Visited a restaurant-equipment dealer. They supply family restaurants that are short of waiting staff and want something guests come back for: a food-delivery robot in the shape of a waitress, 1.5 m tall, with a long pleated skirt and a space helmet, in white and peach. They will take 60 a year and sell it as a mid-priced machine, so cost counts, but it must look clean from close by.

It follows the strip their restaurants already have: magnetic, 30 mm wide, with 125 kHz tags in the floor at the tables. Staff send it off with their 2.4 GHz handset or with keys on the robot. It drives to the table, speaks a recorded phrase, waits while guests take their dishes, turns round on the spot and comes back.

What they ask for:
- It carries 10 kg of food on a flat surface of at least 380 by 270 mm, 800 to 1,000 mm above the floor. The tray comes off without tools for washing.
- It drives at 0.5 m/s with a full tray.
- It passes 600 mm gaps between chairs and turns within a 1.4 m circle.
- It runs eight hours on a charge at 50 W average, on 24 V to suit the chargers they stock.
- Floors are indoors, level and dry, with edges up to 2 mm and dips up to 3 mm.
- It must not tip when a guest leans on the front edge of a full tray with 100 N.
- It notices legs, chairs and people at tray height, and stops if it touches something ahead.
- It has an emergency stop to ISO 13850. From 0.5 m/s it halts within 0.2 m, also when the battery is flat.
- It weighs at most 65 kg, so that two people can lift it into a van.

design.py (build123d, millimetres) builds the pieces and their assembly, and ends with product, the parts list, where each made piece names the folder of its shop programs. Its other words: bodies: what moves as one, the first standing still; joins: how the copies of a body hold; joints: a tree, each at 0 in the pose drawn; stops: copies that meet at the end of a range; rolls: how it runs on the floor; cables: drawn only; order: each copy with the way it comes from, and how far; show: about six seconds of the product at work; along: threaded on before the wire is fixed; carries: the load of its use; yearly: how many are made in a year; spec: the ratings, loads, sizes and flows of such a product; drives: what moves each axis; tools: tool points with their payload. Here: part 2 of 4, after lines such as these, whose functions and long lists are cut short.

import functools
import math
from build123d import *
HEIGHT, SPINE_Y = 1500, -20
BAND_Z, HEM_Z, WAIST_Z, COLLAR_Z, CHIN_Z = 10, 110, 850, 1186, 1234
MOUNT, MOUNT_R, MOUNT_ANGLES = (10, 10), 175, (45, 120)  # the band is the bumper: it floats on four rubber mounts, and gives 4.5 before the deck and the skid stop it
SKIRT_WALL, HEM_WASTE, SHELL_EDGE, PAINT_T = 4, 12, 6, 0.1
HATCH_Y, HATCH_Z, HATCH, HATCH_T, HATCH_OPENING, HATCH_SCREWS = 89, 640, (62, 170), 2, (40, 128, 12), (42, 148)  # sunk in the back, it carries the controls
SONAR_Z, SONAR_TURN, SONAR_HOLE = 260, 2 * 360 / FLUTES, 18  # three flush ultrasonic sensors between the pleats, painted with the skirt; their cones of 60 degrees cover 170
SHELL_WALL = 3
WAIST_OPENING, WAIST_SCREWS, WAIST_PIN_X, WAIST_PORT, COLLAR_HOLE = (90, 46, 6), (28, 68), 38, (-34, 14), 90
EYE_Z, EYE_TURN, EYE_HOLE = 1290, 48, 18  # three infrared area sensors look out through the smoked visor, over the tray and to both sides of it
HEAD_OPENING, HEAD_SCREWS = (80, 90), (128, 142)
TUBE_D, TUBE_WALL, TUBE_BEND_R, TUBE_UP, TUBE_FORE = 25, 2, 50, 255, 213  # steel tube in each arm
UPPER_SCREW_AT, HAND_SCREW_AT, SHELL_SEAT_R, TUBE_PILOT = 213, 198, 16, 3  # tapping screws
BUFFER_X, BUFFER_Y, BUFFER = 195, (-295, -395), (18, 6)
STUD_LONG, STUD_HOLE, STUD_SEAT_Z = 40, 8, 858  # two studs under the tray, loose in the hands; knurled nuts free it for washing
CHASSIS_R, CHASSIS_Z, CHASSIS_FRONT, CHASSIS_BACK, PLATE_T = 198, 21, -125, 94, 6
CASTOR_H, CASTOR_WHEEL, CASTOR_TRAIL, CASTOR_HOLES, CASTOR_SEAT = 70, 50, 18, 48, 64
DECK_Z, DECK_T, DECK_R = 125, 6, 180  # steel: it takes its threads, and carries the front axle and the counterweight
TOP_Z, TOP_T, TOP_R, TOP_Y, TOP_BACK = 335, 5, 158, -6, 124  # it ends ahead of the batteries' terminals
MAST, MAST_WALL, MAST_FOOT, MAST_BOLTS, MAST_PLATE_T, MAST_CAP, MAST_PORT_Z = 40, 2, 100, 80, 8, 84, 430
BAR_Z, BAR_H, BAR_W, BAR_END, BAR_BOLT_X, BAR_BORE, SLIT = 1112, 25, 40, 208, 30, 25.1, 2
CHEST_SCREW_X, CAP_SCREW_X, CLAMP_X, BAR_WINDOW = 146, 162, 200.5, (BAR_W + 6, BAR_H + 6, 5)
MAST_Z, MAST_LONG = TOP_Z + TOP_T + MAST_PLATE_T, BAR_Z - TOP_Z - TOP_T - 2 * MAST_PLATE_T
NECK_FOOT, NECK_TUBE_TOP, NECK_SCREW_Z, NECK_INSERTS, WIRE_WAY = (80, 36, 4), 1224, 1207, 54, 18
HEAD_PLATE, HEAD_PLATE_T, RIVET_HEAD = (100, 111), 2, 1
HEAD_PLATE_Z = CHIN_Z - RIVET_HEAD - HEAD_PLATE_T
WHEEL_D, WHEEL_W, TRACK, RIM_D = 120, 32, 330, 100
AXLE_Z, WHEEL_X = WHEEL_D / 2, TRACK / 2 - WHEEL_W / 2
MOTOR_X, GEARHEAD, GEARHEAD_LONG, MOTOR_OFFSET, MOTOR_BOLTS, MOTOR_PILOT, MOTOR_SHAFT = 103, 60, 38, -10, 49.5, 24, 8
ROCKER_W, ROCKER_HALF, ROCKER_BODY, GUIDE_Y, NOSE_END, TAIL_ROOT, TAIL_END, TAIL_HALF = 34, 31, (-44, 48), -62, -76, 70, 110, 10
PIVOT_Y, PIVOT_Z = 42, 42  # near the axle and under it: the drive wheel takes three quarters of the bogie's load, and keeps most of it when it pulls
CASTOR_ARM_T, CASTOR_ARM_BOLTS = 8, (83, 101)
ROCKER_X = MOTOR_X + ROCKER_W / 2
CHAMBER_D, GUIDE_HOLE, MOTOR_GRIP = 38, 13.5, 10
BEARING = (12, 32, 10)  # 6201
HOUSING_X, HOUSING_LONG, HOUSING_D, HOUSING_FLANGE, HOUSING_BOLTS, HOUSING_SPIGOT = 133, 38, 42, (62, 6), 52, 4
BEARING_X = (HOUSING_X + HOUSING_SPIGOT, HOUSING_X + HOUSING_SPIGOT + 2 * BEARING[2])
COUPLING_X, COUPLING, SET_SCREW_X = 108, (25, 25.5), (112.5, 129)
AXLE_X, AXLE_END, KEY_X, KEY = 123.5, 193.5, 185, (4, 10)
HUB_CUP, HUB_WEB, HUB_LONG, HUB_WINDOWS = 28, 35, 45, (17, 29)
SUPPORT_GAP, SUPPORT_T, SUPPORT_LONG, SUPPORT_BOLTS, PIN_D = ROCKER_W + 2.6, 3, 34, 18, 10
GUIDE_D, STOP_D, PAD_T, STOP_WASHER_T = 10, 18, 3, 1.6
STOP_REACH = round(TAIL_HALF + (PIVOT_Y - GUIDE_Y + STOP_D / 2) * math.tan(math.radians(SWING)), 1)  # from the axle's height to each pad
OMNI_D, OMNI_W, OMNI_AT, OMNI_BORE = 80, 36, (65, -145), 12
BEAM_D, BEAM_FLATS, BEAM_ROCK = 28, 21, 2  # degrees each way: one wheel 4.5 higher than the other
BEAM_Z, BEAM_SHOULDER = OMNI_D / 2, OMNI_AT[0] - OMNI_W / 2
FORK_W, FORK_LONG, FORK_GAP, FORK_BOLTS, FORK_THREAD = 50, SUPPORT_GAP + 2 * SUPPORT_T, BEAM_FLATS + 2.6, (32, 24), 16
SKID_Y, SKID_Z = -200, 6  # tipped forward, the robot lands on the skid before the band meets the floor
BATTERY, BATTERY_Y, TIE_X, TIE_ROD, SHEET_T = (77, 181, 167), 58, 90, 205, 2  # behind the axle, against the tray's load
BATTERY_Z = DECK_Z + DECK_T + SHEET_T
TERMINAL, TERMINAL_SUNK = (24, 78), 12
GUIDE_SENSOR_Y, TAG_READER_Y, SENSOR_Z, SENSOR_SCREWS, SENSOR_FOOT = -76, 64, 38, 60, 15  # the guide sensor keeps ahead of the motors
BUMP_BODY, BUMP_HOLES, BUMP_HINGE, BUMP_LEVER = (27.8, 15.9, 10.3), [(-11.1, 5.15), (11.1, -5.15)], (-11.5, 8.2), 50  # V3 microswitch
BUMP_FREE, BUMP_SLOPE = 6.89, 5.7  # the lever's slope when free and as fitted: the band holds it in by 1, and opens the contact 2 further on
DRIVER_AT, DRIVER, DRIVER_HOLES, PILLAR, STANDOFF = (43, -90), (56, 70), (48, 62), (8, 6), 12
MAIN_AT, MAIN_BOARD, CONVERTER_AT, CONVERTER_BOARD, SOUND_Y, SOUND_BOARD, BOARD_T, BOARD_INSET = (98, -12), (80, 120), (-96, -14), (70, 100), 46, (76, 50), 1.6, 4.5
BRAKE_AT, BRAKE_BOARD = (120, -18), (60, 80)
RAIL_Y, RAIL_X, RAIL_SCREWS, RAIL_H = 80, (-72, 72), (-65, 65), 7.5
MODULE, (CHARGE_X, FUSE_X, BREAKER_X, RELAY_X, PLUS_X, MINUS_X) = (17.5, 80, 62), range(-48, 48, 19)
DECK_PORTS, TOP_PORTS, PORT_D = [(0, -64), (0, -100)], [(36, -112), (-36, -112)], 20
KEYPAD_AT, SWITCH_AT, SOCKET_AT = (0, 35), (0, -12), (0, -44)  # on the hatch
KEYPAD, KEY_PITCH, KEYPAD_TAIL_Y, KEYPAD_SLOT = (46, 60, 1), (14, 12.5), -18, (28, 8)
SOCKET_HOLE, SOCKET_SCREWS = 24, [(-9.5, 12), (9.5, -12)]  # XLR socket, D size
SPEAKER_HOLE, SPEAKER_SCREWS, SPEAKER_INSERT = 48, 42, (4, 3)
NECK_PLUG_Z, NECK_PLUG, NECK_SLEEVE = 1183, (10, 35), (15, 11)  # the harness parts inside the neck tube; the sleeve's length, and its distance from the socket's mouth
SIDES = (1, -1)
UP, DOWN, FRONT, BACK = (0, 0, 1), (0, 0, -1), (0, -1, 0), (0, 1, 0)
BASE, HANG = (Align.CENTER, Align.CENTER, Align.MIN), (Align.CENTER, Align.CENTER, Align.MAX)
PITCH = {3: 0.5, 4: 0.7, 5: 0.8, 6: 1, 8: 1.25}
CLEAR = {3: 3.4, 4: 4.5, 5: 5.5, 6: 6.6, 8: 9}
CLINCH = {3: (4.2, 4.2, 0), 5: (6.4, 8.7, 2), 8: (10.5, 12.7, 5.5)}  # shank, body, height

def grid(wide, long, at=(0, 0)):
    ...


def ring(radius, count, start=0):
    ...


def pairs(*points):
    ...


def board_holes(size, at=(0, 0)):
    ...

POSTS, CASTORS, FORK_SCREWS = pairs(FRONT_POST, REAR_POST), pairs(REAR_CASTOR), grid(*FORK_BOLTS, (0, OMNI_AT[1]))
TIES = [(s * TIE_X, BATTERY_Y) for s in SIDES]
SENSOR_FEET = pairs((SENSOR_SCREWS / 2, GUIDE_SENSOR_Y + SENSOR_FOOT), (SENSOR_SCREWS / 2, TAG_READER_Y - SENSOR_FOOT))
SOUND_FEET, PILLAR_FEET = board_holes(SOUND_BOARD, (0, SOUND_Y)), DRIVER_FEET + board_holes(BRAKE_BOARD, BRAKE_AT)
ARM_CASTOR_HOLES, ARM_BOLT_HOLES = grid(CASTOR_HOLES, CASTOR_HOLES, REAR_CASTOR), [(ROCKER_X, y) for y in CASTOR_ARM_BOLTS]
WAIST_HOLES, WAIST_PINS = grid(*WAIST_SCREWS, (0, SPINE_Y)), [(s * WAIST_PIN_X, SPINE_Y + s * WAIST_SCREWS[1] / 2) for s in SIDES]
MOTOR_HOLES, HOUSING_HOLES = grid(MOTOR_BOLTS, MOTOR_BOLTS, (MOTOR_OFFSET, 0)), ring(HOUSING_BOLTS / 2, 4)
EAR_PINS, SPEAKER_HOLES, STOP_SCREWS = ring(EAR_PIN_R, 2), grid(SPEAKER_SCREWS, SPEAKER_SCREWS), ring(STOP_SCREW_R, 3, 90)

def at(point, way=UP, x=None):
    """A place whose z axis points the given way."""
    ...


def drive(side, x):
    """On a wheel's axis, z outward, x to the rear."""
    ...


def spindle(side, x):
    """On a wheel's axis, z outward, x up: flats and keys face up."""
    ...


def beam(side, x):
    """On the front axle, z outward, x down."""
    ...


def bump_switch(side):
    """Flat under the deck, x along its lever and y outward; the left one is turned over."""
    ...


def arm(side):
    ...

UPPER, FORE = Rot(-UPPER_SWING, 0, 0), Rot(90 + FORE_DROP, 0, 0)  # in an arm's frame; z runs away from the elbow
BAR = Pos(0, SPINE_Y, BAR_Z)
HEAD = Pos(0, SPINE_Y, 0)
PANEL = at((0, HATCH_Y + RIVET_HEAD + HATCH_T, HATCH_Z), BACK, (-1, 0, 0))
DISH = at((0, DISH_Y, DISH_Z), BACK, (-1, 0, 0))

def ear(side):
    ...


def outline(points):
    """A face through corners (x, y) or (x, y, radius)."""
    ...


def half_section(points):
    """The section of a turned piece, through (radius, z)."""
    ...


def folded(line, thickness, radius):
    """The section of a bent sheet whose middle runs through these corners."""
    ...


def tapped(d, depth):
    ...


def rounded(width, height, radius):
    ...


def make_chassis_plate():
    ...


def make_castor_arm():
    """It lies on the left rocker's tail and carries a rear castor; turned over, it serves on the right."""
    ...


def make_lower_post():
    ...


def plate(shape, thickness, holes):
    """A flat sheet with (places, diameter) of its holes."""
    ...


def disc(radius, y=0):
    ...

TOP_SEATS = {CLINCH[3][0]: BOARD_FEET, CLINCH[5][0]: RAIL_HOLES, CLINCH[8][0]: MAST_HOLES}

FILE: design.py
def make_top_deck():
    """A socket spanner reaches the battery strap's nuts through two holes."""
    shape = disc(TOP_R, TOP_Y) & outline([(-TOP_R - 9, TOP_BACK), (TOP_R + 9, TOP_BACK), (TOP_R + 9, -2 * TOP_R), (-TOP_R - 9, -2 * TOP_R)])
    return plate(shape, TOP_T, [(POSTS, CLEAR[8]), (TOP_PORTS + TIES, PORT_D)] + [(places, d) for d, places in TOP_SEATS.items()])


def make_battery_tray():
    """With the strap slackened, a battery lifts over the low rear lip and out through the door."""
    t, lip, ear_x = SHEET_T, BATTERY[1] / 2 + 1.5 * SHEET_T, TIE_X + 11
    with BuildPart() as tray:
        extrude(folded([(-lip, 20), (-lip, t / 2), (lip, t / 2), (lip, 10)], t, t).moved(Plane.YZ.location), BATTERY[0] - 9, both=True)
        with BuildSketch():
            RectangleRounded(2 * ear_x, 32, 8)
        extrude(amount=t)
        with Locations([(x, 0) for x, _ in TIES]):
            Hole(CLEAR[6] / 2)
    return tray.part


def make_battery_strap():
    t, half = SHEET_T, 15
    with BuildPart() as strap:
        extrude(folded([(-half, 11), (-half, t / 2), (half, t / 2), (half, 11)], t, t).moved(Plane.YZ.location), TIE_X + 11, both=True)
        with Locations([(x, 0) for x, _ in TIES]):
            Hole(CLEAR[6] / 2)
    return strap.part


def make_sensor_bracket():
    """On the chassis's top, with the sensor's back at y = 0. The slots set the sensor's height."""
    t = SHEET_T
    with BuildPart() as bracket:
        extrude(folded([(-SENSOR_FOOT - 9, t / 2), (-t / 2, t / 2), (-t / 2, 31)], t, t).moved(Plane.YZ.location), SENSOR_SCREWS / 2 + 12, both=True)
        with Locations(pairs((SENSOR_SCREWS / 2, -SENSOR_FOOT))):
            Hole(CLEAR[5] / 2)
        with BuildSketch(Plane.XZ), Locations([(s * SENSOR_SCREWS / 2, SENSOR_Z - CHASSIS_Z + 2) for s in SIDES]):
            SlotCenterToCenter(8, CLEAR[4], rotation=90)
        extrude(amount=t, mode=Mode.SUBTRACT)
    return bracket.part


# ---- Mast, shoulder bar and the frame of arms and head
MAST_R, MAST_PORT = 4, 16
WAIST_PLAY = 1
BAR_BOLTS = [(s * BAR_BOLT_X, 0) for s in SIDES]


def make_mast():
    with BuildPart() as mast:
        with BuildSketch():
            RectangleRounded(MAST, MAST, MAST_R)
            RectangleRounded(MAST - 2 * MAST_WALL, MAST - 2 * MAST_WALL, MAST_R - MAST_WALL, mode=Mode.SUBTRACT)
        extrude(amount=MAST_LONG)
        with Locations(at((MAST / 2, 0, MAST_PORT_Z - MAST_Z), (1, 0, 0))):
            Hole(MAST_PORT / 2, 5)
    return mast.part


def make_mast_foot():
    """Its screws are reached through the door; without them the whole figure lifts off the base."""
    return plate(rounded(MAST_FOOT + 6, MAST_FOOT + 6, 12), MAST_PLATE_T, [(grid(MAST_BOLTS, MAST_BOLTS), CLEAR[8])])


def make_mast_cap():
    return plate(rounded(MAST_CAP, MAST, 3), MAST_PLATE_T, [(BAR_BOLTS, 8), ([(0, 0)], WIRE_WAY)])  # tapped M8


def make_waist_plate():
    """It closes the shells' opening, but for the bush that the stop button's lead passes. It slides over any stock tube, and is welded lying against the mast's front face."""
    window = rounded(MAST + WAIST_PLAY, MAST + WAIST_PLAY, MAST_R - WAIST_PLAY / 2).moved(Pos(0, WAIST_PLAY / 2))
    shape = rounded(WAIST_OPENING[0] + 10, WAIST_SCREWS[1] + 20, 10) - window
    return plate(shape.moved(Pos(0, SPINE_Y)), PLATE_T, [(WAIST_HOLES + WAIST_PINS, 5), ([(WAIST_PORT[0], SPINE_Y)], WAIST_PORT[1])])  # the screws' holes are tapped M5


def make_neck_foot():
    return plate(rounded(*NECK_FOOT[:2], 6), NECK_FOOT[2], [(BAR_BOLTS, CLEAR[8]), ([(0, 0)], WIRE_WAY)])


NECK_TUBE_Z = BAR_Z + BAR_H + NECK_FOOT[2]


def make_neck_tube():
    with BuildPart() as tube:
        with BuildSketch():
            Circle(TUBE_D / 2)
            Circle(TUBE_D / 2 - TUBE_WALL, mode=Mode.SUBTRACT)
        extrude(amount=NECK_TUBE_TOP - NECK_TUBE_Z)
        with Locations(at((0, TUBE_D / 2, NECK_SCREW_Z - NECK_TUBE_Z), BACK)):
            Hole(TUBE_PILOT / 2, 5)
    return tube.part


LINER_LONG = MAST_PLATE_T + BAR_H + NECK_FOOT[2]
LINER_OUTLINE = [(WIRE_WAY / 2 - 0.7, LINER_LONG), (WIRE_WAY / 2 - 0.1, LINER_LONG - 0.6), (WIRE_WAY / 2 - 0.1, 0), (10, 0), (10, -2)]
LINER_BORE = 13


def make_cable_liner():
    """It hangs in the neck tube and guards the harness from the edges of neck foot, bar and mast cap."""
    return turned((LINER_BORE / 2, -2), (LINER_BORE / 2, LINER_LONG), *LINER_OUTLINE)


BAR_CORNER, BAR_THREAD, CLAMP_SEAT, SLIT_X = 6, 10, 9, 188


def bar_bore(side):
    """In the bar's frame: where an arm's tube passes the bar's middle."""
    return BAR.inverse() * arm(side) * UPPER * Pos(0, 0, TUBE_UP - BAR_H / 2)


ARM_PIN_D = 5
ARM_PINS = [at((bar_bore(s).position.X, BAR_W / 2, bar_bore(s).position.Z), BACK) for s in SIDES]


def make_shoulder_bar():
    with BuildPart() as bar:
        with BuildSketch():
            RectangleRounded(2 * BAR_END, BAR_W, BAR_CORNER)
            Circle(WIRE_WAY / 2, mode=Mode.SUBTRACT)
            with Locations(BAR_BOLTS):
                Circle(CLEAR[8] / 2, mode=Mode.SUBTRACT)
            with Locations([(s * (SLIT_X + 20), 0) for s in SIDES]):
                Rectangle(40, SLIT, mode=Mode.SUBTRACT)
        extrude(amount=BAR_H)
        with Locations([bar_bore(s) for s in SIDES]):
            Hole(BAR_BORE / 2, BAR_H)
        with Locations([(s * CHEST_SCREW_X, 0, BAR_H) for s in SIDES] + [at((s * CAP_SCREW_X, BAR_W / 2, BAR_H / 2), BACK) for s in SIDES]):
            add(tapped(4, BAR_THREAD), mode=Mode.SUBTRACT)
        with Locations([at((s * CLAMP_X, BAR_W / 2, BAR_H / 2), BACK) for s in SIDES]):
            CounterBoreHole(CLEAR[5] / 2, 4.75, CLAMP_SEAT, BAR_W / 2)
            Hole(2.5, BAR_W)  # tapped M5 beyond the slit
        with Locations(ARM_PINS):
            Hole(ARM_PIN_D / 2)  # a spring pin sets each arm's height and swing; the clamp takes out the play
    return bar.part


TUBE_SCREWS = [UPPER * at((0, TUBE_D / 2, UPPER_SCREW_AT), BACK), FORE * at((0, -TUBE_D / 2, HAND_SCREW_AT), FRONT)]
TUBE_PIN = arm(1).inverse() * BAR * ARM_PINS[0]


def make_arm_tube():
    with BuildPart() as tube:
        with BuildLine() as path:
            FilletPolyline((UPPER * Pos(0, 0, TUBE_UP)).position, (0, 0, 0), (FORE * Pos(0, 0, TUBE_FORE)).position, radius=TUBE_BEND_R)
        with BuildSketch(Plane(UPPER * Pos(0, 0, TUBE_UP))):
            Circle(TUBE_D / 2)
            Circle(TUBE_D / 2 - TUBE_WALL, mode=Mode.SUBTRACT)
        sweep(path=path.wire())
        with Locations(TUBE_SCREWS):
            Hole(TUBE_PILOT / 2, 5)
        with Locations(TUBE_PIN):
            Hole(ARM_PIN_D / 2, BAR_W)
    return tube.part


def make_head_plate():
    (a, b), flat = HEAD_PLATE, HEAD_PLATE[1] - HEAD_PLATE[0]
    return plate(outline([(a, b, a - flat), (-a, b, a - flat), (-a, -b, a - flat), (a, -b, a - flat)]) & disc(b - 2), HEAD_PLATE_T,
                 [(grid(*HEAD_SCREWS) + grid(NECK_INSERTS, NECK_INSERTS), CLEAR[4]), (SOUND_FEET, CLINCH[3][0]), ([(0, 0)], PORT_D)])


# ---- Drive units; z runs outward along the axle
ROCKER_THREAD, KEY_WAY_D, CHAMBER_DEEP, PIVOT_BORE = 10, 6, ROCKER_W - 4, 12
PIVOT_HOLES = [(PIVOT_Y, s * (AXLE_Z - PIVOT_Z)) for s in SIDES]


def rocker_outline():
    (front, rear), h = ROCKER_BODY, ROCKER_HALF
    upper = [(TAIL_END, TAIL_HALF, 2), (TAIL_ROOT, TAIL_HALF, 7), (rear, h, 6), (front, h, 6), (front, TAIL_HALF, 6.5), (NOSE_END, TAIL_HALF, 3)]
    return outline(upper + [(x, -y, r) for x, y, r in upper[::-1]])


def make_rocker():
    """The same on both sides: turned over, its other bore is the lower one and takes the pivot."""
    with BuildPart() as rocker:
        extrude(rocker_outline(), ROCKER_W)
        with Locations((0, 0, ROCKER_W)):
            CounterBoreHole(MOTOR_PILOT / 2, CHAMBER_D / 2, CHAMBER_DEEP)
        with Locations(PIVOT_HOLES):
            Hole(PIVOT_BORE / 2)  # H7, for two flanged bushes
        with Locations([(*p, ROCKER_W) for p in MOTOR_HOLES]):
            CounterBoreHole(CLEAR[4] / 2, 4, ROCKER_W - MOTOR_GRIP)
        with Locations([(*p, ROCKER_W) for p in HOUSING_HOLES]):
            add(tapped(5, ROCKER_THREAD), mode=Mode.SUBTRACT)
        with Locations(at((GUIDE_Y, 0, ROCKER_W / 2), BACK)):
            Hole(GUIDE_HOLE / 2)
        with Locations([at((y, 0, ROCKER_W / 2), BACK) for y in CASTOR_ARM_BOLTS]):
            Hole(4)  # tapped M8, for the castor arm
        with Locations(at((0, 0, SET_SCREW_X[0] - MOTOR_X), BACK)):
            Hole(KEY_WAY_D / 2)  # the key reaches the coupling's set screw here
    return rocker.part


def make_rocker_support():
    t, x, eye = SUPPORT_T, (SUPPORT_GAP + SUPPORT_T) / 2, PIVOT_Z - CHASSIS_Z
    half = SUPPORT_LONG / 2
    with BuildPart() as support:
        extrude(folded([(-x, 2 * eye), (-x, t / 2), (x, t / 2), (x, 2 * eye)], t, t).moved(Plane.XZ.location), half, both=True)
        cheek = outline([(-half, 0), (half, 0), (half, 10), (9, eye + 11, 8), (-9, eye + 11, 8), (-half, 10)])
        extrude(cheek.moved(Plane.YZ.location), 2 * x, both=True, mode=Mode.INTERSECT)
        with Locations(at((0, 0, eye), (1, 0, 0))):
            Hole(PIN_D / 2)  # reamed in line
        with Locations([(0, s * SUPPORT_BOLTS / 2) for s in SIDES]):
            Hole(CLEAR[6] / 2, 5)
    return support.part


PIN_GRIP, PIN_CENTRE = SUPPORT_GAP + 2 * SUPPORT_T + 0.5, 2.5
PIN_GROOVE, PIN_SHANK = (8, 1.05), PIN_D / 2 - 0.02  # DIN 6799 clip 8
PIN_OUTLINE = [(PIN_SHANK - 0.8, PIN_GRIP + 4), (PIN_SHANK, PIN_GRIP + 3.2), (PIN_SHANK, 0), (6.5, 0), (7, -0.5), (7, -3)]


def make_pivot_pin():
    with BuildPart() as pin:
        revolve(half_section([(0, -3), (0, PIN_GRIP + 4 - PIN_CENTRE), (PIN_CENTRE * math.tan(math.radians(30)), PIN_GRIP + 4)] + PIN_OUTLINE), Axis.Z)
        revolve(half_section([(PIN_GROOVE[0] / 2, PIN_GRIP), (PIN_D, PIN_GRIP), (PIN_D, PIN_GRIP + PIN_GROOVE[1]), (PIN_GROOVE[0] / 2, PIN_GRIP + PIN_GROOVE[1])]), Axis.Z, mode=Mode.SUBTRACT)
    return pin.part


def turned(*profile):
    with BuildPart() as piece:
        revolve(half_section(profile), Axis.Z)
    return piece.part


CLIP_Z, CLIP_GROOVE = BEARING_X[1] + BEARING[2] - HOUSING_X, (33.7, 1.3)  # DIN 472 ring 32
FLANGE_TOP = HOUSING_SPIGOT + HOUSING_FLANGE[1]
HOUSING_NOSE = [(HOUSING_D / 2 - 0.5, HOUSING_LONG), (HOUSING_D / 2, HOUSING_LONG - 0.5), (HOUSING_D / 2, FLANGE_TOP), (HOUSING_FLANGE[0] / 2 - 0.5, FLANGE_TOP), (HOUSING_FLANGE[0] / 2, FLANGE_TOP - 0.5)]
HOUSING_TAIL = [(CHAMBER_D / 2 - 0.6, 0), (CHAMBER_D / 2 - 0.02, 0.6), (CHAMBER_D / 2 - 0.02, HOUSING_SPIGOT), (HOUSING_FLANGE[0] / 2, HOUSING_SPIGOT)]
HOUSING_SEAT, AXLE_SEAT = BEARING[1] / 2 - 0.01, BEARING[0] / 2 + 0.005  # N7 and m5
HOUSING_BORE = [(HOUSING_SEAT + 0.6, HOUSING_LONG), (HOUSING_SEAT, HOUSING_LONG - 0.6), (HOUSING_SEAT, HOUSING_SPIGOT), (13.5, HOUSING_SPIGOT), (13.5, 0)]


def make_bearing_housing():
    with BuildPart() as housing:
        revolve(half_section(HOUSING_NOSE + HOUSING_TAIL[::-1] + HOUSING_BORE[::-1]), Axis.Z)
        with Locations((0, 0, CLIP_Z)):
            Cylinder(CLIP_GROOVE[0] / 2, CLIP_GROOVE[1], align=BASE, mode=Mode.SUBTRACT)
        with Locations(HOUSING_HOLES):
            Hole(CLEAR[5] / 2)
    return housing.part


AXLE_LONG, AXLE_COLLAR, AXLE_THREAD, FLAT_R, KEY_DEEP = AXLE_END - AXLE_X, BEARING_X[0] - AXLE_X, 14, 3, 2.5
AXLE_SEAT_END, AXLE_FLAT = BEARING_X[1] + BEARING[2] - AXLE_X, COUPLING_X + COUPLING[1] - AXLE_X - 1
AXLE_NOSE = [(5.4, AXLE_LONG), (5.985, AXLE_LONG - 0.6), (5.985, AXLE_SEAT_END + 1), (AXLE_SEAT, AXLE_SEAT_END), (AXLE_SEAT, AXLE_COLLAR), (8, AXLE_COLLAR)]
AXLE_TAIL = [(3.5, 0), (3.99, 0.5), (3.99, AXLE_COLLAR - 3), (8, AXLE_COLLAR - 3)]


def make_axle():
    with BuildPart() as axle:
        revolve(half_section([(0, 0), (0, AXLE_LONG)] + AXLE_NOSE + AXLE_TAIL[::-1]), Axis.Z)
        with Locations((0, 0, AXLE_LONG)):
            add(tapped(5, AXLE_THREAD), mode=Mode.SUBTRACT)
        with Locations((FLAT_R, 0, 0)):
            Box(5, 10, AXLE_FLAT, align=(Align.MIN, Align.CENTER, Align.MIN), mode=Mode.SUBTRACT)
        with BuildSketch(Plane.YZ.offset(BEARING[0] / 2 - KEY_DEEP)), Locations((0, KEY_X - AXLE_X)):
            SlotOverall(KEY[1], KEY[0], rotation=90)  # DIN 6885 keyway
        extrude(amount=5, mode=Mode.SUBTRACT)
    return axle.part


SLEEVE_EDGE = 0.4


def sleeve(bore, outside, long):
    a, b, edge = bore / 2, outside / 2, SLEEVE_EDGE
    return turned((a, 0), (b - edge, 0), (b, edge), (b, long - edge), (b - edge, long), (a, long))


AXLE_SPACER, GUIDE_BORE = (12.1, 17, BEARING[2]), GUIDE_D + 0.2


def make_axle_spacer():
    return sleeve(*AXLE_SPACER)


def make_stop_pad():
    return plate(disc(STOP_D / 2), PAD_T, [([(0, 0)], GUIDE_BORE)])


RIM_R, HUB_KEYWAY = RIM_D / 2 - 0.05, BEARING[0] / 2 + 1.8
HUB_FACE = [(13.5, HUB_LONG), (14, HUB_LONG - 0.5), (14, HUB_WEB + 2), (16, HUB_WEB), (RIM_R - 3, HUB_WEB), (RIM_R, WHEEL_W), (RIM_R, 0.5), (RIM_R - 0.5, 0)]
HUB_HOLLOW = [(44.5, 0), (44, 0.5), (44, HUB_CUP - 2), (42, HUB_CUP), (6, HUB_CUP), (6, HUB_LONG)]


def make_wheel_hub():
    """Dished over the bearing housing, so that the outer bearing lies in the wheel's plane."""
    with BuildPart() as hub:
        revolve(half_section(HUB_FACE + HUB_HOLLOW), Axis.Z)
        Box(HUB_KEYWAY, KEY[0], 2 * HUB_LONG, align=(Align.MIN, Align.CENTER, Align.MIN), mode=Mode.SUBTRACT)
        with Locations(ring(HUB_WINDOWS[1], 4)):
            Hole(HUB_WINDOWS[0] / 2)
    return hub.part


GUIDE_LONG, GUIDE_FOOT, GUIDE_THREAD = AXLE_Z + STOP_REACH + PAD_T - CHASSIS_Z, AXLE_Z - STOP_REACH - PAD_T - CHASSIS_Z, 16
GUIDE_OUTLINE = [(GUIDE_D / 2 - 0.5, GUIDE_LONG), (GUIDE_D / 2, GUIDE_LONG - 0.5), (GUIDE_D / 2, GUIDE_FOOT), (STOP_D / 2, GUIDE_FOOT), (STOP_D / 2, 0.5), (STOP_D / 2 - 0.5, 0)]


def make_guide_rod():
    """The rocker's nose plays between two pads: one on its foot, one under a washer on its top."""
    with BuildPart() as rod:
        revolve(half_section([(0, 0), (0, GUIDE_LONG)] + GUIDE_OUTLINE), Axis.Z)
        with Locations((0, 0, GUIDE_LONG), at((0, 0, 0), DOWN)):
            add(tapped(6, GUIDE_THREAD), mode=Mode.SUBTRACT)
    return rod.part


# ---- Front axle and its fork
BEAM_END = BEAM_SHOULDER + OMNI_W - 0.5
BEAM_OUTLINE = [(OMNI_BORE / 2 - 0.6, BEAM_END), (OMNI_BORE / 2 - 0.015, BEAM_END - 0.6), (OMNI_BORE / 2 - 0.015, BEAM_SHOULDER), (BEAM_D / 2 - 1, BEAM_SHOULDER), (BEAM_D / 2, BEAM_SHOULDER - 1)]


def make_front_axle():
    """Along z, about its pivot."""
    with BuildPart() as axle:
        revolve(half_section([(0, BEAM_END), *BEAM_OUTLINE, *[(r, -z) for r, z in BEAM_OUTLINE[::-1]], (0, -BEAM_END)]), Axis.Z)
        Box(BEAM_FLATS, 2 * BEAM_D, 3 * BEAM_END, mode=Mode.INTERSECT)
        with Locations(at((0, 0, 0), (1, 0, 0))):
            Hole(PIVOT_BORE / 2)  # H7, for two flanged bushes
        with Locations([at((0, 0, s * BEAM_END), (0, 0, s)) for s in SIDES]):
            add(tapped(5, AXLE_THREAD), mode=Mode.SUBTRACT)
    return axle.part


FORK_TOP, FORK_TOE, FORK_FOOT, FORK_EYE = DECK_Z - BEAM_Z, SKID_Y - OMNI_AT[1], SKID_Z - BEAM_Z, 15
FORK_ROOF = round(BEAM_D / 2 / math.cos(math.radians(BEAM_ROCK)) + FORK_W / 2 * math.tan(math.radians(BEAM_ROCK)), 1)  # it stops the axle


def fork_outline():
    """Seen from the side, about the pivot: two cheeks, of which the front one runs on into the skid."""
    out, gap = FORK_LONG / 2, FORK_GAP / 2
    return outline([(out, FORK_TOP), (-out, FORK_TOP), (-out, -FORK_EYE, 8.5), (FORK_TOE, FORK_FOOT + 12, 3), (FORK_TOE, FORK_FOOT, 6), (FORK_TOE + 14, FORK_FOOT, 20), (-gap, FORK_FOOT + 7, 4),
                    (-gap, FORK_ROOF, 8.5), (gap, FORK_ROOF, 8.5), (gap, -FORK_EYE, 2), (out, -FORK_EYE, 2)])


def make_axle_fork():
    with BuildPart() as fork:
        extrude(fork_outline().moved(Plane.YZ.location), FORK_W / 2, both=True)
        with Locations(at((0, 0, 0), BACK)):
            Hole(PIN_D / 2)  # reamed in line
        with Locations([(*p, FORK_TOP) for p in grid(*FORK_BOLTS)]):
            add(tapped(6, FORK_THREAD), mode=Mode.SUBTRACT)
    return fork.part


# ---- Boards. Plugs are (x, y, turn) on their board.
MAIN_PLUGS = {"guide": (-12, -52, 0), "tag": (16, -52, 0), "head": (-33, 2, 90), "supply": (-33, -28, 90),
              "left encoder": (33, -40, 90), "right encoder": (33, -24, 90), "left driver": (33, -8, 90), "right driver": (33, 8, 90),
              "left sonar": (33, 21.5, 90), "middle sonar": (33, 33, 90), "right sonar": (33, 44.5, 90), "keypad": (-33, 35, 90)}
CONVERTER_PLUGS = {"battery": (-14, 42, 0), "stop": (4, 43, 0), "coil": (17, 43, 0), "charger": (28, 28, 90), "brake": (28, -5, 90), "main": (28, -22, 90), "bumper": (-6, -44, 0)}
SOUND_PLUGS = {"main": (0, 19, 0), "left speaker": (32, 6, 90), "right speaker": (-32, 6, 90), "left eye": (20, -20, 0), "middle eye": (7, -20, 0), "right eye": (-6, -20, 0)}
BRAKE_PLUGS = {"left motor": (-19.5, -24, 0), "left driver": (-6.5, -24, 0), "right driver": (6.5, -24, 0), "right motor": (19.5, -24, 0), "coil": (0, 32, 0)}


def board(size):
    return plate(rounded(*size, 3), BOARD_T, [(board_holes(size), 3.2)])


def make_main_board():
    return board(MAIN_BOARD)


def make_converter_board():
    return board(CONVERTER_BOARD)


def make_brake_board():
    return board(BRAKE_BOARD)


def make_sound_board():
    return board(SOUND_BOARD)


# ---- Standard parts
def screw(d, long, head):
    """A shank down from z = 0 under a head of (radius, z) corners, with its socket."""
    top = head[-1][1]
    with BuildPart() as part:
        revolve(half_section([(0, -long), (d / 2 - 0.5, -long), (d / 2, 0.5 - long), (d / 2, 0), *head, (0, top)]), Axis.Z)
        with BuildSketch(Plane.XY.offset(top)):
            RegularPolygon(0.32 * d, 6, major_radius=False)
        extrude(amount=-0.55 * top, mode=Mode.SUBTRACT)
    return part.part


@functools.cache
def cap_screw(d, long):  # ISO 4762
    r = {3: 5.5, 4: 7, 5: 8.5, 6: 10, 8: 13}[d] / 2
    return screw(d, long, [(r, 0), (r, 0.9 * d), (r - 0.1 * d, d)])


@functools.cache
def button_screw(d, long):  # ISO 7380
    r = {3: 5.7, 4: 7.6, 5: 9.5, 6: 10.5, 8: 14}[d] / 2
    return screw(d, long, [(r, 0), (r, 0.08 * d), (0.85 * r, 0.3 * d), (0.45 * r, 0.55 * d)])


def tapping_screw(d, long):
    return screw(d, long, [(0.94 * d, 0), (0.94 * d, 0.45 * d), (0.62 * d, 0.83 * d)])


def rod(d, low, high):
    return turned((0, low), (d / 2, low), (d / 2, high), (0, high))


def washer(bore, outside, thickness):
    return turned((bore / 2, 0), (outside / 2, 0), (outside / 2, thickness), (bore / 2, thickness))


def insert(d, outside, long):
    return turned((d / 2, 0), (outside / 2, 0), (outside / 2, -long), (d / 2, -long))


def nut(d, locking=False):  # ISO 4032, ISO 10511
    flats, high, crown = {3: (5.5, 2.4, 4), 4: (7, 3.2, 5), 6: (10, 5.2, 7), 8: (13, 6.8, 9.2)}[d]
    with BuildPart() as part:
        with BuildSketch():
            RegularPolygon(flats / 2, 6, major_radius=False)
        extrude(amount=high)
        if locking:
            Cone(0.5 * flats - 0.1, 0.4 * flats, crown, align=BASE)
        Hole(d / 2)
    return part.part


def make_flange_bolt():  # DIN 6921 M5 x 16
    with BuildPart() as bolt:
        with BuildSketch():
            RegularPolygon(4, 6, major_radius=False)
        extrude(amount=5.4)
        add(turned((0, -16), (2, -16), (2.5, -15.2), (2.5, 0), (5.9, 0), (5.9, 1), (3.9, 1.8), (0, 1.8)))
    return bolt.part


def make_knurled_nut():  # M5, with a collar
    return turned((2.5, 0), (5, 0), (5, 6.5), (10, 6.5), (10, 11.5), (2.5, 11.5))


def make_weld_stud():  # ISO 13918 PT M5
    return turned((0, 0), (3.25, 0), (3.25, 1), (2.25, 1), (2.25, 2), (2.5, 2), (2.5, STUD_LONG - 0.5), (2, STUD_LONG), (0, STUD_LONG))


def spring_pin(long):  # ISO 8752, 5 across
    with BuildPart() as pin:
        add(turned((1.5, 0), (2, 0), (2.5, -1), (2.5, 1 - long), (2, -long), (1.5, -long)))
        Box(0.6, 5, long, align=(Align.CENTER, Align.MAX, Align.MAX), mode=Mode.SUBTRACT)
    return pin.part


def make_ear_pin():  # ISO 2338 4 x 12
    return turned((0, 0), (1.6, 0), (2, 0.4), (2, 11.6), (1.6, 12), (0, 12))


def clinch_nut(d):
    shank, body, high = CLINCH[d]
    return turned((d / 2, -0.9), (shank / 2, -0.9), (shank / 2, 0), (body / 2, 0), (body / 2, high), (d / 2, high))


def make_pillar():
    """Male-female hexagon standoff M3."""
    flats, (high, stud), undercut = 5.5, PILLAR, 1.5 * PITCH[3]
    with BuildPart() as pillar:
        Cylinder(0.59 * flats, high, align=BASE)
        chamfer(pillar.edges().filter_by(GeomType.CIRCLE), 0.08 * flats)
        with BuildSketch():
            RegularPolygon(flats / 2, 6, major_radius=False, rotation=30)
        extrude(amount=high, mode=Mode.INTERSECT)
        with Locations((0, 0, high)):
            Cylinder(1.5, stud, align=HANG, mode=Mode.SUBTRACT)
        Cylinder(1.5 - 0.65 * PITCH[3], undercut, align=HANG)
        with Locations((0, 0, -undercut)):
            Cylinder(1.5, stud - undercut, align=HANG)
        chamfer(pillar.edges().group_by(Axis.Z)[0], 0.6 * PITCH[3])
    return pillar.part


RIVET_NUT = {4: (5.9, 9, 10), 5: (6.9, 10, 14.5)}  # body, head, length under the head


def rivet_nut(d):
    body, head, long = RIVET_NUT[d]
    return turned((d / 2, -long), (body / 2, -long), (body / 2, 0), (head / 2, 0), (head / 2, RIVET_HEAD), (d / 2, RIVET_HEAD))


def grommet(hole, bore):
    """For a panel of 2."""
    a, b, c = bore / 2, hole / 2, hole / 2 + 2.5
    return turned((a, 2, 0.4), (c, 2, 0.8), (c, 0), (b, 0), (b, -2), (c, -2), (c, -4, 0.8), (a, -4, 0.4))


def snap_bush(panel, hole=PORT_D):
    r = hole / 2
    with BuildPart() as bush:
        add(turned((r - 1.5, 1.5, 0.5), (r + 2, 1.5, 0.5), (r + 2, 0), (r - 0.05, 0), (r - 0.05, -panel), (r + 0.5, -panel), (r - 0.6, -panel - 4), (r - 1.5, -panel - 4)))
        with Locations((0, 0, -1)), PolarLocations(0, 3, angular_range=180):
            Box(hole + 4, 1.5, panel + 4, align=HANG, mode=Mode.SUBTRACT)
    return bush.part


def make_pivot_bush():
    return turned((5, -9), (5.5, -9), (6, -8.2), (6, 0), (9, 0), (9, 1), (5.3, 1), (5, 0.7))


def make_pin_clip():
    with BuildPart() as clip:
        add(washer(PIN_GROOVE[0], 16, 1))
        Box(16, 6.6, 3, align=(Align.MIN, Align.CENTER, Align.CENTER), mode=Mode.SUBTRACT)
    return clip.part


def make_circlip():
    with BuildPart() as clip:
        with BuildSketch():
            Circle(CLIP_GROOVE[0] / 2)
            Circle(CLIP_GROOVE[0] / 2 - 3.2, mode=Mode.SUBTRACT)
            with Locations((5.6, -13.2), (-5.6, -13.2)):
                Circle(2.4)
                Circle(1.25, mode=Mode.SUBTRACT)
            Rectangle(6, 20, align=(Align.CENTER, Align.MAX), mode=Mode.SUBTRACT)
        extrude(amount=1.2)
    return clip.part

def make_key():
    with BuildPart() as key:
        with BuildSketch():
            SlotOverall(KEY[1], KEY[0])
        extrude(amount=KEY[0])
    return key.part


def make_tyre():
    return turned((RIM_D / 2, 0), (WHEEL_D / 2, 0, 4), (WHEEL_D / 2, WHEEL_W, 4), (RIM_D / 2, WHEEL_W))


# ---- Bought units
MOTOR_D, MOTOR_LONG, ENCODER_D, ENCODER_LONG = 56, 50, 44, 12
MOTOR_OUTLET, ENCODER_PLUG = (-MOTOR_D / 2 - 4, 0, 12 - MOTOR_LONG), (-ENCODER_D / 2 - 5, 0, -ENCODER_LONG / 2)


def make_gearhead():
    """The mounting face is z = 0; the shaft stands off the middle."""
    with BuildPart() as head:
        with BuildSketch(), Locations((MOTOR_OFFSET, 0)):
            RectangleRounded(GEARHEAD, GEARHEAD, 5)
        extrude(amount=-GEARHEAD_LONG)
        Cylinder(MOTOR_PILOT / 2 - 0.02, 2.5, align=BASE)
        Hole(MOTOR_SHAFT / 2 + 0.04, 12)
        with Locations(MOTOR_HOLES):
            Hole(2, 10)
    return head.part


def make_motor_shaft():
    with BuildPart() as shaft:
        add(turned((0, -11.9), (3.99, -11.9), (3.99, 19.5), (3.5, 20), (0, 20)))
        with Locations((FLAT_R, 0, 5)):
            Box(5, 10, 20, align=(Align.MIN, Align.CENTER, Align.MIN), mode=Mode.SUBTRACT)
    return shaft.part


def make_coupling():
    """Oldham: an acetal disc slides on the crossed tongues of two hubs and takes up 0.2 of offset. It is drawn as one piece"""
    r, bore, long, hub = COUPLING[0] / 2, MOTOR_SHAFT / 2, COUPLING[1], COUPLING[1] / 3
    half = [(bore + 1.5, hub), (bore, hub), (bore, 0), (r - 0.5, 0), (r, 0.5), (r, hub - 0.3), (r - 2, hub - 0.3), (r - 2, hub), (r, hub)]
    with BuildPart() as coupling:
        add(turned(*half, *[(x, long - z) for x, z in half[::-1]]))
        with Locations([at((r, 0, x - COUPLING_X), (1, 0, 0)) for x in SET_SCREW_X]):
            Hole(2, r)
    return coupling.part


def make_motor():
    r = MOTOR_D / 2
    with BuildPart() as motor:
        add(turned((0, 0), (r + 1, 0), (r + 1, -4), (r, -4), (r, 8 - MOTOR_LONG), (r + 0.5, 8 - MOTOR_LONG), (r + 0.5, -MOTOR_LONG, 2), (0, -MOTOR_LONG)))
        with Locations(at(MOTOR_OUTLET, (-1, 0, 0))):
            Cylinder(5, 6, align=HANG)
    return motor.part


def make_encoder():
    with BuildPart() as encoder:
        add(turned((0, 0), (ENCODER_D / 2, 0), (ENCODER_D / 2, -ENCODER_LONG, 2), (0, -ENCODER_LONG)))
        with Locations(ENCODER_PLUG):
            Box(10, 14, 6, align=(Align.MIN, Align.CENTER, Align.CENTER))
    return encoder.part


def make_castor_plate():
    with BuildPart() as top:
        with BuildSketch():
            RectangleRounded(60, 60, 5)
            with Locations(grid(CASTOR_HOLES, CASTOR_HOLES)):
                Circle(3.1, mode=Mode.SUBTRACT)
        extrude(amount=-2)
        add(turned((0, -2), (14.4, -2), (18.4, -5.6), (4, -5.6), (4, -12.2), (5.8, -12.2), (3.6, -14), (0, -14)))  # upper race and king pin
    return top.part


CASTOR_AXLE = (-CASTOR_TRAIL, 0, CASTOR_WHEEL / 2 - CASTOR_H)


def make_castor_fork():
    with BuildPart() as fork:
        extrude(folded([(-13.5, -60), (-13.5, -11), (13.5, -11), (13.5, -60)], 2, 3).moved(Plane.YZ.location), 40, both=True)
        cheek = outline([(20, -10), (20, -18), (-CASTOR_TRAIL + 2, -55, 7), (-CASTOR_TRAIL - 10, -48, 7), (-20, -18), (-20, -10)])
        extrude(cheek.moved(Plane.XZ.location), 20, both=True, mode=Mode.INTERSECT)
        with Locations((0, 0, -10)):
            Cone(20, 18.4, 4.3, align=BASE)  # lower race
            Hole(4.1, 10)
        with Locations(at(CASTOR_AXLE, BACK)):
            Cylinder(3, 38)
        with BuildSketch(*[Plane(at((CASTOR_AXLE[0], s * 14.5, CASTOR_AXLE[2]), (0, s, 0))) for s in SIDES]):
            RegularPolygon(4.8, 6, major_radius=False)
        extrude(amount=3.9)
    return fork.part


def make_castor_wheel():
    half = [(3.1, 12.3), (7.4, 12.3), (7.4, 4), (16.5, 4), (16.5, 9.4), (19, 9.4), (19, 10), (CASTOR_WHEEL / 2, 10, 3.2)]
    with BuildPart() as wheel, Locations(at(CASTOR_AXLE, BACK)):
        add(turned(*half, *[(r, -z, *rest) for r, z, *rest in half[::-1]]))
    return wheel.part


OMNI_ROLLERS, OMNI_ROLLER, OMNI_SLEEVE = 6, (17, 23), 18


def make_omni_wheel():
    """Two staggered rows of barrel rollers turn on their pins and let it roll sideways. They are drawn fast to the hub"""
    r, (d, long) = OMNI_D / 2, OMNI_ROLLER
    pins, end = r - d / 2, math.sqrt(r ** 2 - long ** 2 / 4)
    with BuildPart() as row:
        Cylinder(r - 4, 10)
        with PolarLocations(r - d - 1, OMNI_ROLLERS):
            Box(r, long + 1, d, align=(Align.MIN, Align.CENTER, Align.CENTER), mode=Mode.SUBTRACT)
        with BuildPart(mode=Mode.PRIVATE) as roller:
            with BuildSketch():
                with BuildLine():
                    ThreePointArc((end, -long / 2), (r, 0), (end, long / 2))
                    Polyline((end, long / 2), (pins, long / 2), (pins, -long / 2), (end, -long / 2))
                make_face()
            revolve(axis=Axis((pins, 0, 0), BACK))
            with Locations(at((pins, 0, 0), BACK)):
                Cylinder(1.5, long + 3)
        with PolarLocations(0, OMNI_ROLLERS):
            add(roller.part)
    with BuildPart() as wheel:
        Cylinder(r - d - 2, 2 * d)
        with Locations(Pos(0, 0, d / 2), Pos(0, 0, -d / 2) * Rot(0, 0, 180 / OMNI_ROLLERS)):
            add(row.part)
        Hole(OMNI_SLEEVE / 2 + 0.05)
    return wheel.part


def make_omni_sleeve():
    """The inner rings of its two ball bearings, with their spacer."""
    a, b, half = OMNI_BORE / 2, OMNI_SLEEVE / 2, OMNI_W / 2
    end = [(b, OMNI_ROLLER[0] + 0.1), (b + 1, OMNI_ROLLER[0] + 0.1), (b + 1, half), (a, half)]
    return turned(*end, *[(r, -z) for r, z in end[::-1]])


def make_mount_plate():
    """The plate lies above z = 0, its M4 stud below."""
    r = MOUNT[0] / 2 - 0.3
    return turned((0, -10), (1.5, -10), (2, -9.5), (2, 0), (r, 0), (r, 1), (0, 1))


def make_mount_rubber():
    return rod(MOUNT[0], 1, MOUNT[1] - 1)


BUMP_COMMON, BUMP_CLOSED, BUMP_OPEN, BUMP_PLUNGER = (-9, -15.95), (21.9, 4.5), (21.9, -1.5), (6.3, 10.85)  # the tips of its tabs and plunger


def make_bump_switch_body():
    """One side lies on z = 0."""
    long, high, thick = BUMP_BODY
    with BuildPart() as body:
        with BuildSketch():
            RectangleRounded(long, high, 1)
            with Locations(BUMP_HOLES):
                Circle(3.1 / 2, mode=Mode.SUBTRACT)
        extrude(amount=thick)
        with Locations([(BUMP_HINGE[0], high / 2 + 0.2, z) for z in (1.2, thick - 1.2)]):
            Box(3, 2, 2.4)  # ears for the lever's pin
        with Locations((0, 0, thick)):
            Box(14, 8, 0.5, mode=Mode.SUBTRACT)  # the sunk field for the ratings
        with Locations((0, 0, thick / 2)):
            with Locations(BUMP_HINGE):
                Cylinder(0.8, thick - 2, mode=Mode.SUBTRACT)
            with Locations(at((BUMP_PLUNGER[0], high / 2, 0), BACK)):
                Hole(2, 6)
            with Locations(BUMP_COMMON):
                Box(0.5, 9, 4.8, align=(Align.CENTER, Align.MIN, Align.CENTER))
                with Locations(at((0, 3, 0), (1, 0, 0))):
                    Hole(0.8, 1.5)
            with Locations(BUMP_CLOSED, BUMP_OPEN):
                Box(9, 0.5, 4.8, align=(Align.MAX, Align.CENTER, Align.CENTER))
                with Locations(at((-3, 0, 0), BACK)):
                    Hole(0.8, 1.5)
    return body.part


def make_bump_switch_lever():
    with BuildPart() as lever, Locations((0, 0, BUMP_BODY[2] / 2)):
        with Locations(Pos(BUMP_HINGE) * Rot(0, 0, BUMP_FREE)):
            Cylinder(0.7, BUMP_BODY[2] - 2.2)
            with Locations((0, 0.4)):
                Box(BUMP_LEVER, 0.5, 4.4, align=(Align.MIN, Align.MIN, Align.CENTER))
        with Locations(at((*BUMP_PLUNGER, 0), BACK)):
            Cylinder(1.5, 4, align=HANG)
    return lever.part


def make_battery():
    with BuildPart() as battery:
        with BuildSketch():
            RectangleRounded(*BATTERY[:2], 4)
        extrude(amount=BATTERY[2])
        with Locations([(s * (TERMINAL[0] + 3), TERMINAL[1] + 3, BATTERY[2]) for s in SIDES]):
            Box(26, 26, 2 * TERMINAL_SUNK, mode=Mode.SUBTRACT)
        with Locations([(s * TERMINAL[0], TERMINAL[1], BATTERY[2] - TERMINAL_SUNK) for s in SIDES]):
            Hole(2.5, 10)
    return battery.part


LUG_MOUTH = (0, 8.5, 17)


def make_lug():
    """Bent up at a right angle."""
    with BuildPart() as lug:
        add(washer(5.3, 10, 1))
        with Locations((0, 7, 0)):
            Box(5, 7, 1, align=BASE)
        with Locations((0, 10, 0)):
            Box(5, 1, 9, align=BASE)
        with Locations(LUG_MOUTH):
            Cylinder(2.5, 9, align=HANG)
    return lug.part


def make_boot():
    """A soft cap over a terminal's screw and lug; its neck grips the lug's barrel."""
    _, y, top = LUG_MOUTH
    with BuildPart() as boot:
        with BuildSketch(), Locations((0, 3)):
            RectangleRounded(16, 22, 6)
        extrude(amount=12)
        fillet(boot.edges().group_by(Axis.Z)[-1], 1)
        with Locations((0, y, 0)):
            Cylinder(4, top + 6, align=BASE)
        with BuildSketch(), Locations((0, 3)):
            RectangleRounded(12.5, 18.5, 4.25)
        extrude(amount=10, mode=Mode.SUBTRACT)
        with Locations((0, y, 0)):
            Cylinder(2.4, top, align=BASE, mode=Mode.SUBTRACT)
            Hole(1.75)
    return boot.part


DRIVER_TERMINALS, DRIVER_PLUG = (27, 15), (-28, 11)  # y and top


def make_driver():
    """An H-bridge module: board, finned sink, spring terminals at the rear and a signal plug at the front."""
    with BuildPart() as driver:
        add(plate(rounded(*DRIVER, 2), BOARD_T, [(grid(*DRIVER_HOLES), 3.2)]))
        with Locations((0, -2, BOARD_T)):
            Box(46, 34, 4, align=BASE)
            with GridLocations(6.3, 0, 8, 1):
                Box(1.6, 34, 22, align=BASE)
        with Locations((0, *DRIVER_TERMINALS)):
            Box(34, 10, DRIVER_TERMINALS[1] - BOARD_T, align=HANG)
        with Locations((0, *DRIVER_PLUG)):
            Box(13, 6, DRIVER_PLUG[1] - BOARD_T, align=HANG)
    return driver.part


SENSOR_OUTLET = (0, 11, 12)


def floor_sensor(wide, deep):
    """Its back is y = 0, with two M4 holes."""
    with BuildPart() as sensor:
        with BuildSketch(Plane.XY.offset(CHASSIS_Z - SENSOR_Z)), Locations((0, deep / 2)):
            RectangleRounded(wide, deep, 2)
        extrude(amount=24)
        with Locations([at((s * SENSOR_SCREWS / 2, 0, 0), FRONT) for s in SIDES]):
            Hole(2, 8)
        with Locations(SENSOR_OUTLET):
            Cylinder(4.5, 6, align=HANG)
    return sensor.part


SONAR_OUTLET = (0, 8, -14)


def make_sonar():
    """Its rim lies on the paint at z = 0, and two sprung wings catch behind the skirt's wall."""
    r, wall = SONAR_HOLE / 2, SKIRT_WALL + 2 * PAINT_T
    with BuildPart() as sonar:
        add(turned((0, -19), (r - 1.5, -19), (r - 1.5, -wall), (r - 0.1, -wall), (r - 0.1, 0), (r + 2, 0), (r + 2, 0.4), (r - 1, 1), (0, 1)))
        for s in SIDES:
            extrude(outline([(s * (r - 2), -wall), (s * (r + 0.6), -wall), (s * (r - 0.8), -11), (s * (r - 2), -11)]).moved(Plane.YZ.location), 2, both=True)
        with Locations(at(SONAR_OUTLET, BACK)):
            Cylinder(2.2, 3, align=HANG)
    return sonar.part


EYE_OUTLET = (0, 0, -18)


def make_eye():
    """Its window stands in the helmet's wall, just under z = 0, and its flange is bonded to the inside."""
    r, seat = EYE_HOLE / 2 - 0.1, -SHELL_WALL - 0.7
    return turned((0, -0.5), (r - 0.4, -0.5), (r, -0.9), (r, seat), (r + 3, seat), (r + 3, seat - 1.5), (r + 1, seat - 1.5), (r + 1, -14, 1), (2.5, -14), (2.5, EYE_OUTLET[2]), (0, EYE_OUTLET[2]))


def make_keypad():
    """Ten figures, go and home, under a lamp for state and battery."""
    wide, high, t = KEYPAD
    with BuildPart() as keypad:
        with BuildSketch():
            RectangleRounded(wide, high, 3)
        extrude(amount=t)
        with BuildSketch(Plane.XY.offset(t)):
            with Locations((0, -3)), GridLocations(*KEY_PITCH, 3, 4):
                RectangleRounded(KEY_PITCH[0] - 3, KEY_PITCH[1] - 3, 2)
            with Locations((0, high / 2 - 4.5)):
                Circle(2)
        extrude(amount=0.4)
    return keypad.part


def make_neck_socket():
    r, long = NECK_PLUG[0] / 2, NECK_PLUG[1]
    return turned((0, -long), (r - 1.5, -long), (r - 0.5, 9 - long), (r - 0.5, -10), (r, -10), (r, 0), (4, 0), (4, -6), (0, -6))


def make_neck_plug():
    r, long = NECK_PLUG[0] / 2, NECK_PLUG[1]
    return turned((0, -5), (4, -5), (4, 0), (r, 0), (r, 8), (r - 0.5, 8), (r - 0.5, long - 9), (r - 1.5, long), (0, long))


def make_connector_sleeve():
    """Foam round the neck socket, so that it does not rattle in the neck tube; it is drawn squeezed."""
    return washer(NECK_PLUG[0] - 1, TUBE_D - 2 * TUBE_WALL, NECK_SLEEVE[0])


def make_rail():
    """EN 60715 top-hat rail, 35 x 7.5."""
    half = [(17.5, RAIL_H - 0.5), (13, RAIL_H - 0.5), (13, 0.5)]
    with BuildPart() as rail:
        extrude(folded(half + [(-y, z) for y, z in half[::-1]], 1, 0.5).moved(Plane.YZ.offset(RAIL_X[0]).location), RAIL_X[1] - RAIL_X[0], dir=(1, 0, 0))
        with Locations([(x, 0) for x in RAIL_SCREWS]):
            Hole(CLEAR[5] / 2)
    return rail.part


ENTRY_Z, BLOCK_H, BLOCK_WAYS = (22, 34), 40, (-24, -12, 0, 12, 24)


def rail_module(half, entries):
    """A case of this half outline (y, z) whose claws snap under the rail's edges; wires go in at the entries."""
    half = [(17.6, 0), (17.6, -1.1), (17, -1.1), (17.6, -3.5), (19, -3.5), (19, 0)] + half
    with BuildPart() as module:
        extrude(outline(half + [(-y, z) for y, z in half[::-1]]).moved(Plane.YZ.location), MODULE[0] / 2, both=True)
        with Locations(entries):
            Hole(2.6, 6)
    return module.part


def make_rail_switchgear():
    end = MODULE[1] / 2
    return rail_module([(end, 0), (end, 44), (22.5, 44), (22.5, MODULE[2]), (5, MODULE[2]), (4, MODULE[2] + 7)], [at((0, s * end, z), (0, s, 0)) for s in SIDES for z in ENTRY_Z])


def make_rail_block():
    return rail_module([(33, 0), (33, BLOCK_H)], [at((0, y, BLOCK_H)) for y in BLOCK_WAYS])


def make_stop_body():
    """Without its contact block; the collar seats on z = 0."""
    with BuildPart() as body:
        add(turned((0, -13), (11, -13), (11, 0), (14.75, 0), (14.75, 11, 1.2), (9.15, 11), (9.15, 5), (0, 5)))
    return body.part


def make_stop_nut():
    with BuildPart() as ring_nut:
        with BuildSketch(Plane.XY.offset(-HATCH_T)):
            Circle(14.5)
            Circle(11, mode=Mode.SUBTRACT)
            with PolarLocations(14.5, 12):
                Circle(1.45, mode=Mode.SUBTRACT)
        extrude(amount=-6)
    return ring_nut.part


STOP_ENTRY = (19, -39)


def make_stop_contacts():
    with BuildPart() as contacts:
        with Locations((0, 0, -13)):
            Box(29.5, 29.5, 6, align=HANG)
            Box(9.7, 2 * STOP_ENTRY[0], 34, align=HANG)
        with Locations([(0, s * STOP_ENTRY[0], STOP_ENTRY[1]) for s in SIDES]):
            Box(4.5, 12, 4.5, mode=Mode.SUBTRACT)
    return contacts.part


def make_stop_head():
    return turned((0, 10), (9, 10), (9, 20), (20, 20, 1.5), (20, 39, 9.5), (0, 39))


SWITCH_TABS = [(0, s * 3.5, -25) for s in SIDES]


def make_switch_body():
    with BuildPart() as body:
        add(turned((0, -17), (11.35, -17), (11.35, 0), (13, 0), (13, 2.2, 1.1), (0, 2.2)))
        for s in SIDES:  # sprung wings
            extrude(outline([(s * 10.3, -HATCH_T), (s * 12.1, -HATCH_T), (s * 11.1, -16), (s * 10.3, -16)]).moved(Plane.XZ.location), 2, both=True)
        Sphere(9.8, mode=Mode.SUBTRACT)
        with Locations(SWITCH_TABS):
            Box(6.3, 0.8, 8.5, align=BASE)
    return body.part


def make_switch_rocker():
    with BuildPart() as rocker:
        Sphere(9.6)
        for cut in ([(0, 2), (12, 4.1), (12, 12), (-12, 12), (-12, 4.1)], [(-12, -4.8), (-12, -12), (12, -12), (12, -4.8)]):
            extrude(outline(cut).moved(Rot(10, 0, 0) * Plane.YZ.location), 12, both=True, mode=Mode.SUBTRACT)
    return rocker.part


SOCKET_PINS, SOCKET_CUPS, SOCKET_FLANGE = [(4, 0), (0, -4), (-4, 0)], -26, 2


def make_socket():
    """Female, so that the live contacts lie deep in the insulator; the flange seats on z = 0."""
    with BuildPart() as socket:
        add(plate(rounded(26, 31, 3.5), SOCKET_FLANGE, [(SOCKET_SCREWS, 3.2)]))
        add(rod(SOCKET_HOLE - 0.4, -20, 0))
        with Locations((0, 0, SOCKET_FLANGE)):
            add(washer(15.8, 19.4, 16).moved(Pos(0, 0, -16)), mode=Mode.SUBTRACT)
            with Locations(SOCKET_PINS):
                Hole(1.3, 14)
        with Locations([(*p, SOCKET_CUPS) for p in SOCKET_PINS]):
            Cylinder(1.3, 7, align=BASE)
    return socket.part


SPEAKER_FLANGE, SPEAKER_TAGS = 0.8, (0, -23.2, -19.25)


def make_speaker_frame():
    """The flange's back lies on z = 0; basket and magnet hang below it."""
    with BuildPart() as frame:
        add(plate(rounded(SPEAKER_SCREWS + 10, SPEAKER_SCREWS + 10, 8), SPEAKER_FLANGE, [(SPEAKER_HOLES, 3.4), ([(0, 0)], 45)]))
        add(turned((0, -17.2), (21.1, -17.2), (22.5, 0.8), (23.4, 0.8), (23.4, 0), (22, -18), (19, -18), (19, -21), (8, -21), (8, -29), (19, -29), (19, -32), (0, -32)))
        with PolarLocations(22, 4), Locations((0, 0, -8.6)):
            Box(12, 20, 9, mode=Mode.SUBTRACT)  # windows behind the cone
    return frame.part


def make_speaker_magnet():
    return turned((10, -21), (20, -21), (20, -29), (10, -29))


def make_speaker_cone():
    with BuildPart() as cone:
        add(turned((0, -11.3), (8.6, -14.3), (17.8, 1.2), (20, 2.65), (22, 1.2), (23, 1.2), (23, 2), (25.5, 2), (25.5, 0.8), (22, 0.8), (20, 2.2), (18, 0.8), (8.7, -14.7), (0, -11.7)))
    return cone.part


def make_speaker_tags():
    with BuildPart() as tags:
        with Locations((0, -20.5, -18)):
            Box(10, 2.8, 1, align=HANG)
        with Locations([(s * 3, *SPEAKER_TAGS[1:]) for s in SIDES]):
            Box(2.4, 4.1, 0.5, align=(Align.CENTER, Align.MIN, Align.CENTER))
    return tags.part


def on(z, places, way=UP):
    return [at((x, y, z), way) for x, y in places]


BRACKET_PLACES = [Pos(0, GUIDE_SENSOR_Y, CHASSIS_Z) * Rot(0, 0, 180), Pos(0, TAG_READER_Y, CHASSIS_Z)]
CASTOR_PLACES = [at((*p, CASTOR_H), UP, FRONT) for p in CASTORS]
SENSOR_PLACES = [p * Pos(0, 0, SENSOR_Z - CHASSIS_Z) for p in BRACKET_PLACES]
BATTERY_PLACES = [Pos(s * BATTERY[0] / 2, BATTERY_Y, BATTERY_Z) for s in SIDES]
TERMINALS = [b * Pos(s * TERMINAL[0], TERMINAL[1], BATTERY[2] - TERMINAL_SUNK) for b in BATTERY_PLACES for s in SIDES]
MOTORS = [drive(s, MOTOR_X - GEARHEAD_LONG) * Pos(MOTOR_OFFSET, 0) for s in SIDES]
DECK_TOP, TOP, STRAP_Z = DECK_Z + DECK_T, TOP_Z + TOP_T, BATTERY_Z + BATTERY[2]
DRIVER_Z, BOARD_Z, SOUND_Z, RAIL_Z = DECK_TOP + PILLAR[0], TOP_Z + STANDOFF, HEAD_PLATE_Z + STANDOFF, TOP + RAIL_H
HEAD_FLOOR = HEAD * Pos(0, 0, HEAD_PLATE_Z + HEAD_PLATE_T)
BUFFERS = pairs(*[(BUFFER_X, y) for y in BUFFER_Y])
FORK, WAIST_PLATE_Z = Pos(0, OMNI_AT[1], BEAM_Z), WAIST_Z - SKIRT_WALL - PLATE_T
PIVOTS = [at((s * ROCKER_X, PIVOT_Y, PIVOT_Z), (s, 0, 0), DOWN) for s in SIDES] + [FORK * at((0, 0, 0), BACK, DOWN)]  # at their middles, z toward the clip
STOP, KEYS, SWITCH, SOCKET = DISH * Pos(0, 0, RIVET_HEAD + HATCH_T), PANEL * Pos(KEYPAD_AT), PANEL * Pos(SWITCH_AT), PANEL * Pos(SOCKET_AT)

if __name__ == "__main__":
    def copies(piece, places):
        return [place * piece for place in places]

    def both(place, *args):
        return [place(s, *args) for s in SIDES]

    standoff, board_screw = washer(3, CLINCH[3][0], STANDOFF), cap_screw(3, 6)
    bearings, ears = [drive(s, x) for s in SIDES for x in BEARING_X], [HEAD * p for p in both(ear)]
    wheel_ends = both(spindle, WHEEL_X + HUB_LONG) + both(beam, BEAM_SHOULDER + OMNI_W)
    bump_switches = [p * Pos(0, 0, -BUMP_BODY[2] / 2) for p in both(bump_switch)]
    assembly = Compound(children=[
        Pos(0, 0, CHASSIS_Z) * make_chassis_plate(),  # Chassis plate-1
        *copies(make_castor_arm(), [Pos(0, 0, CASTOR_H), Pos(0, 0, CASTOR_H + CASTOR_ARM_T) * Rot(0, 180, 0)]),  # Castor arm
        *copies(button_screw(8, 25), on(CASTOR_H + CASTOR_ARM_T, [(s * x, y) for s in SIDES for x, y in ARM_BOLT_HOLES])),  # Castor arm screw
        *copies(make_castor_plate(), CASTOR_PLACES),  # Castor plate
        *copies(make_castor_fork(), CASTOR_PLACES),  # Castor fork
        *copies(make_castor_wheel(), CASTOR_PLACES),  # Castor wheel
        *copies(button_screw(6, 8), on(CASTOR_H - 2, [p for c in CASTORS for p in grid(CASTOR_HOLES, CASTOR_HOLES, c)], DOWN)),  # Castor screw
        *copies(make_lower_post(), on(CHASSIS_Z, POSTS)),  # Lower post
        *copies(button_screw(8, 20), on(CHASSIS_Z - PLATE_T, POSTS, DOWN)),  # Post screw
        *copies(make_sensor_bracket(), BRACKET_PLACES),  # Sensor bracket
        *copies(button_screw(5, 8), on(CHASSIS_Z + SHEET_T, SENSOR_FEET)),  # Bracket screw
        SENSOR_PLACES[0] * floor_sensor(120, 22),  # Guide sensor-1
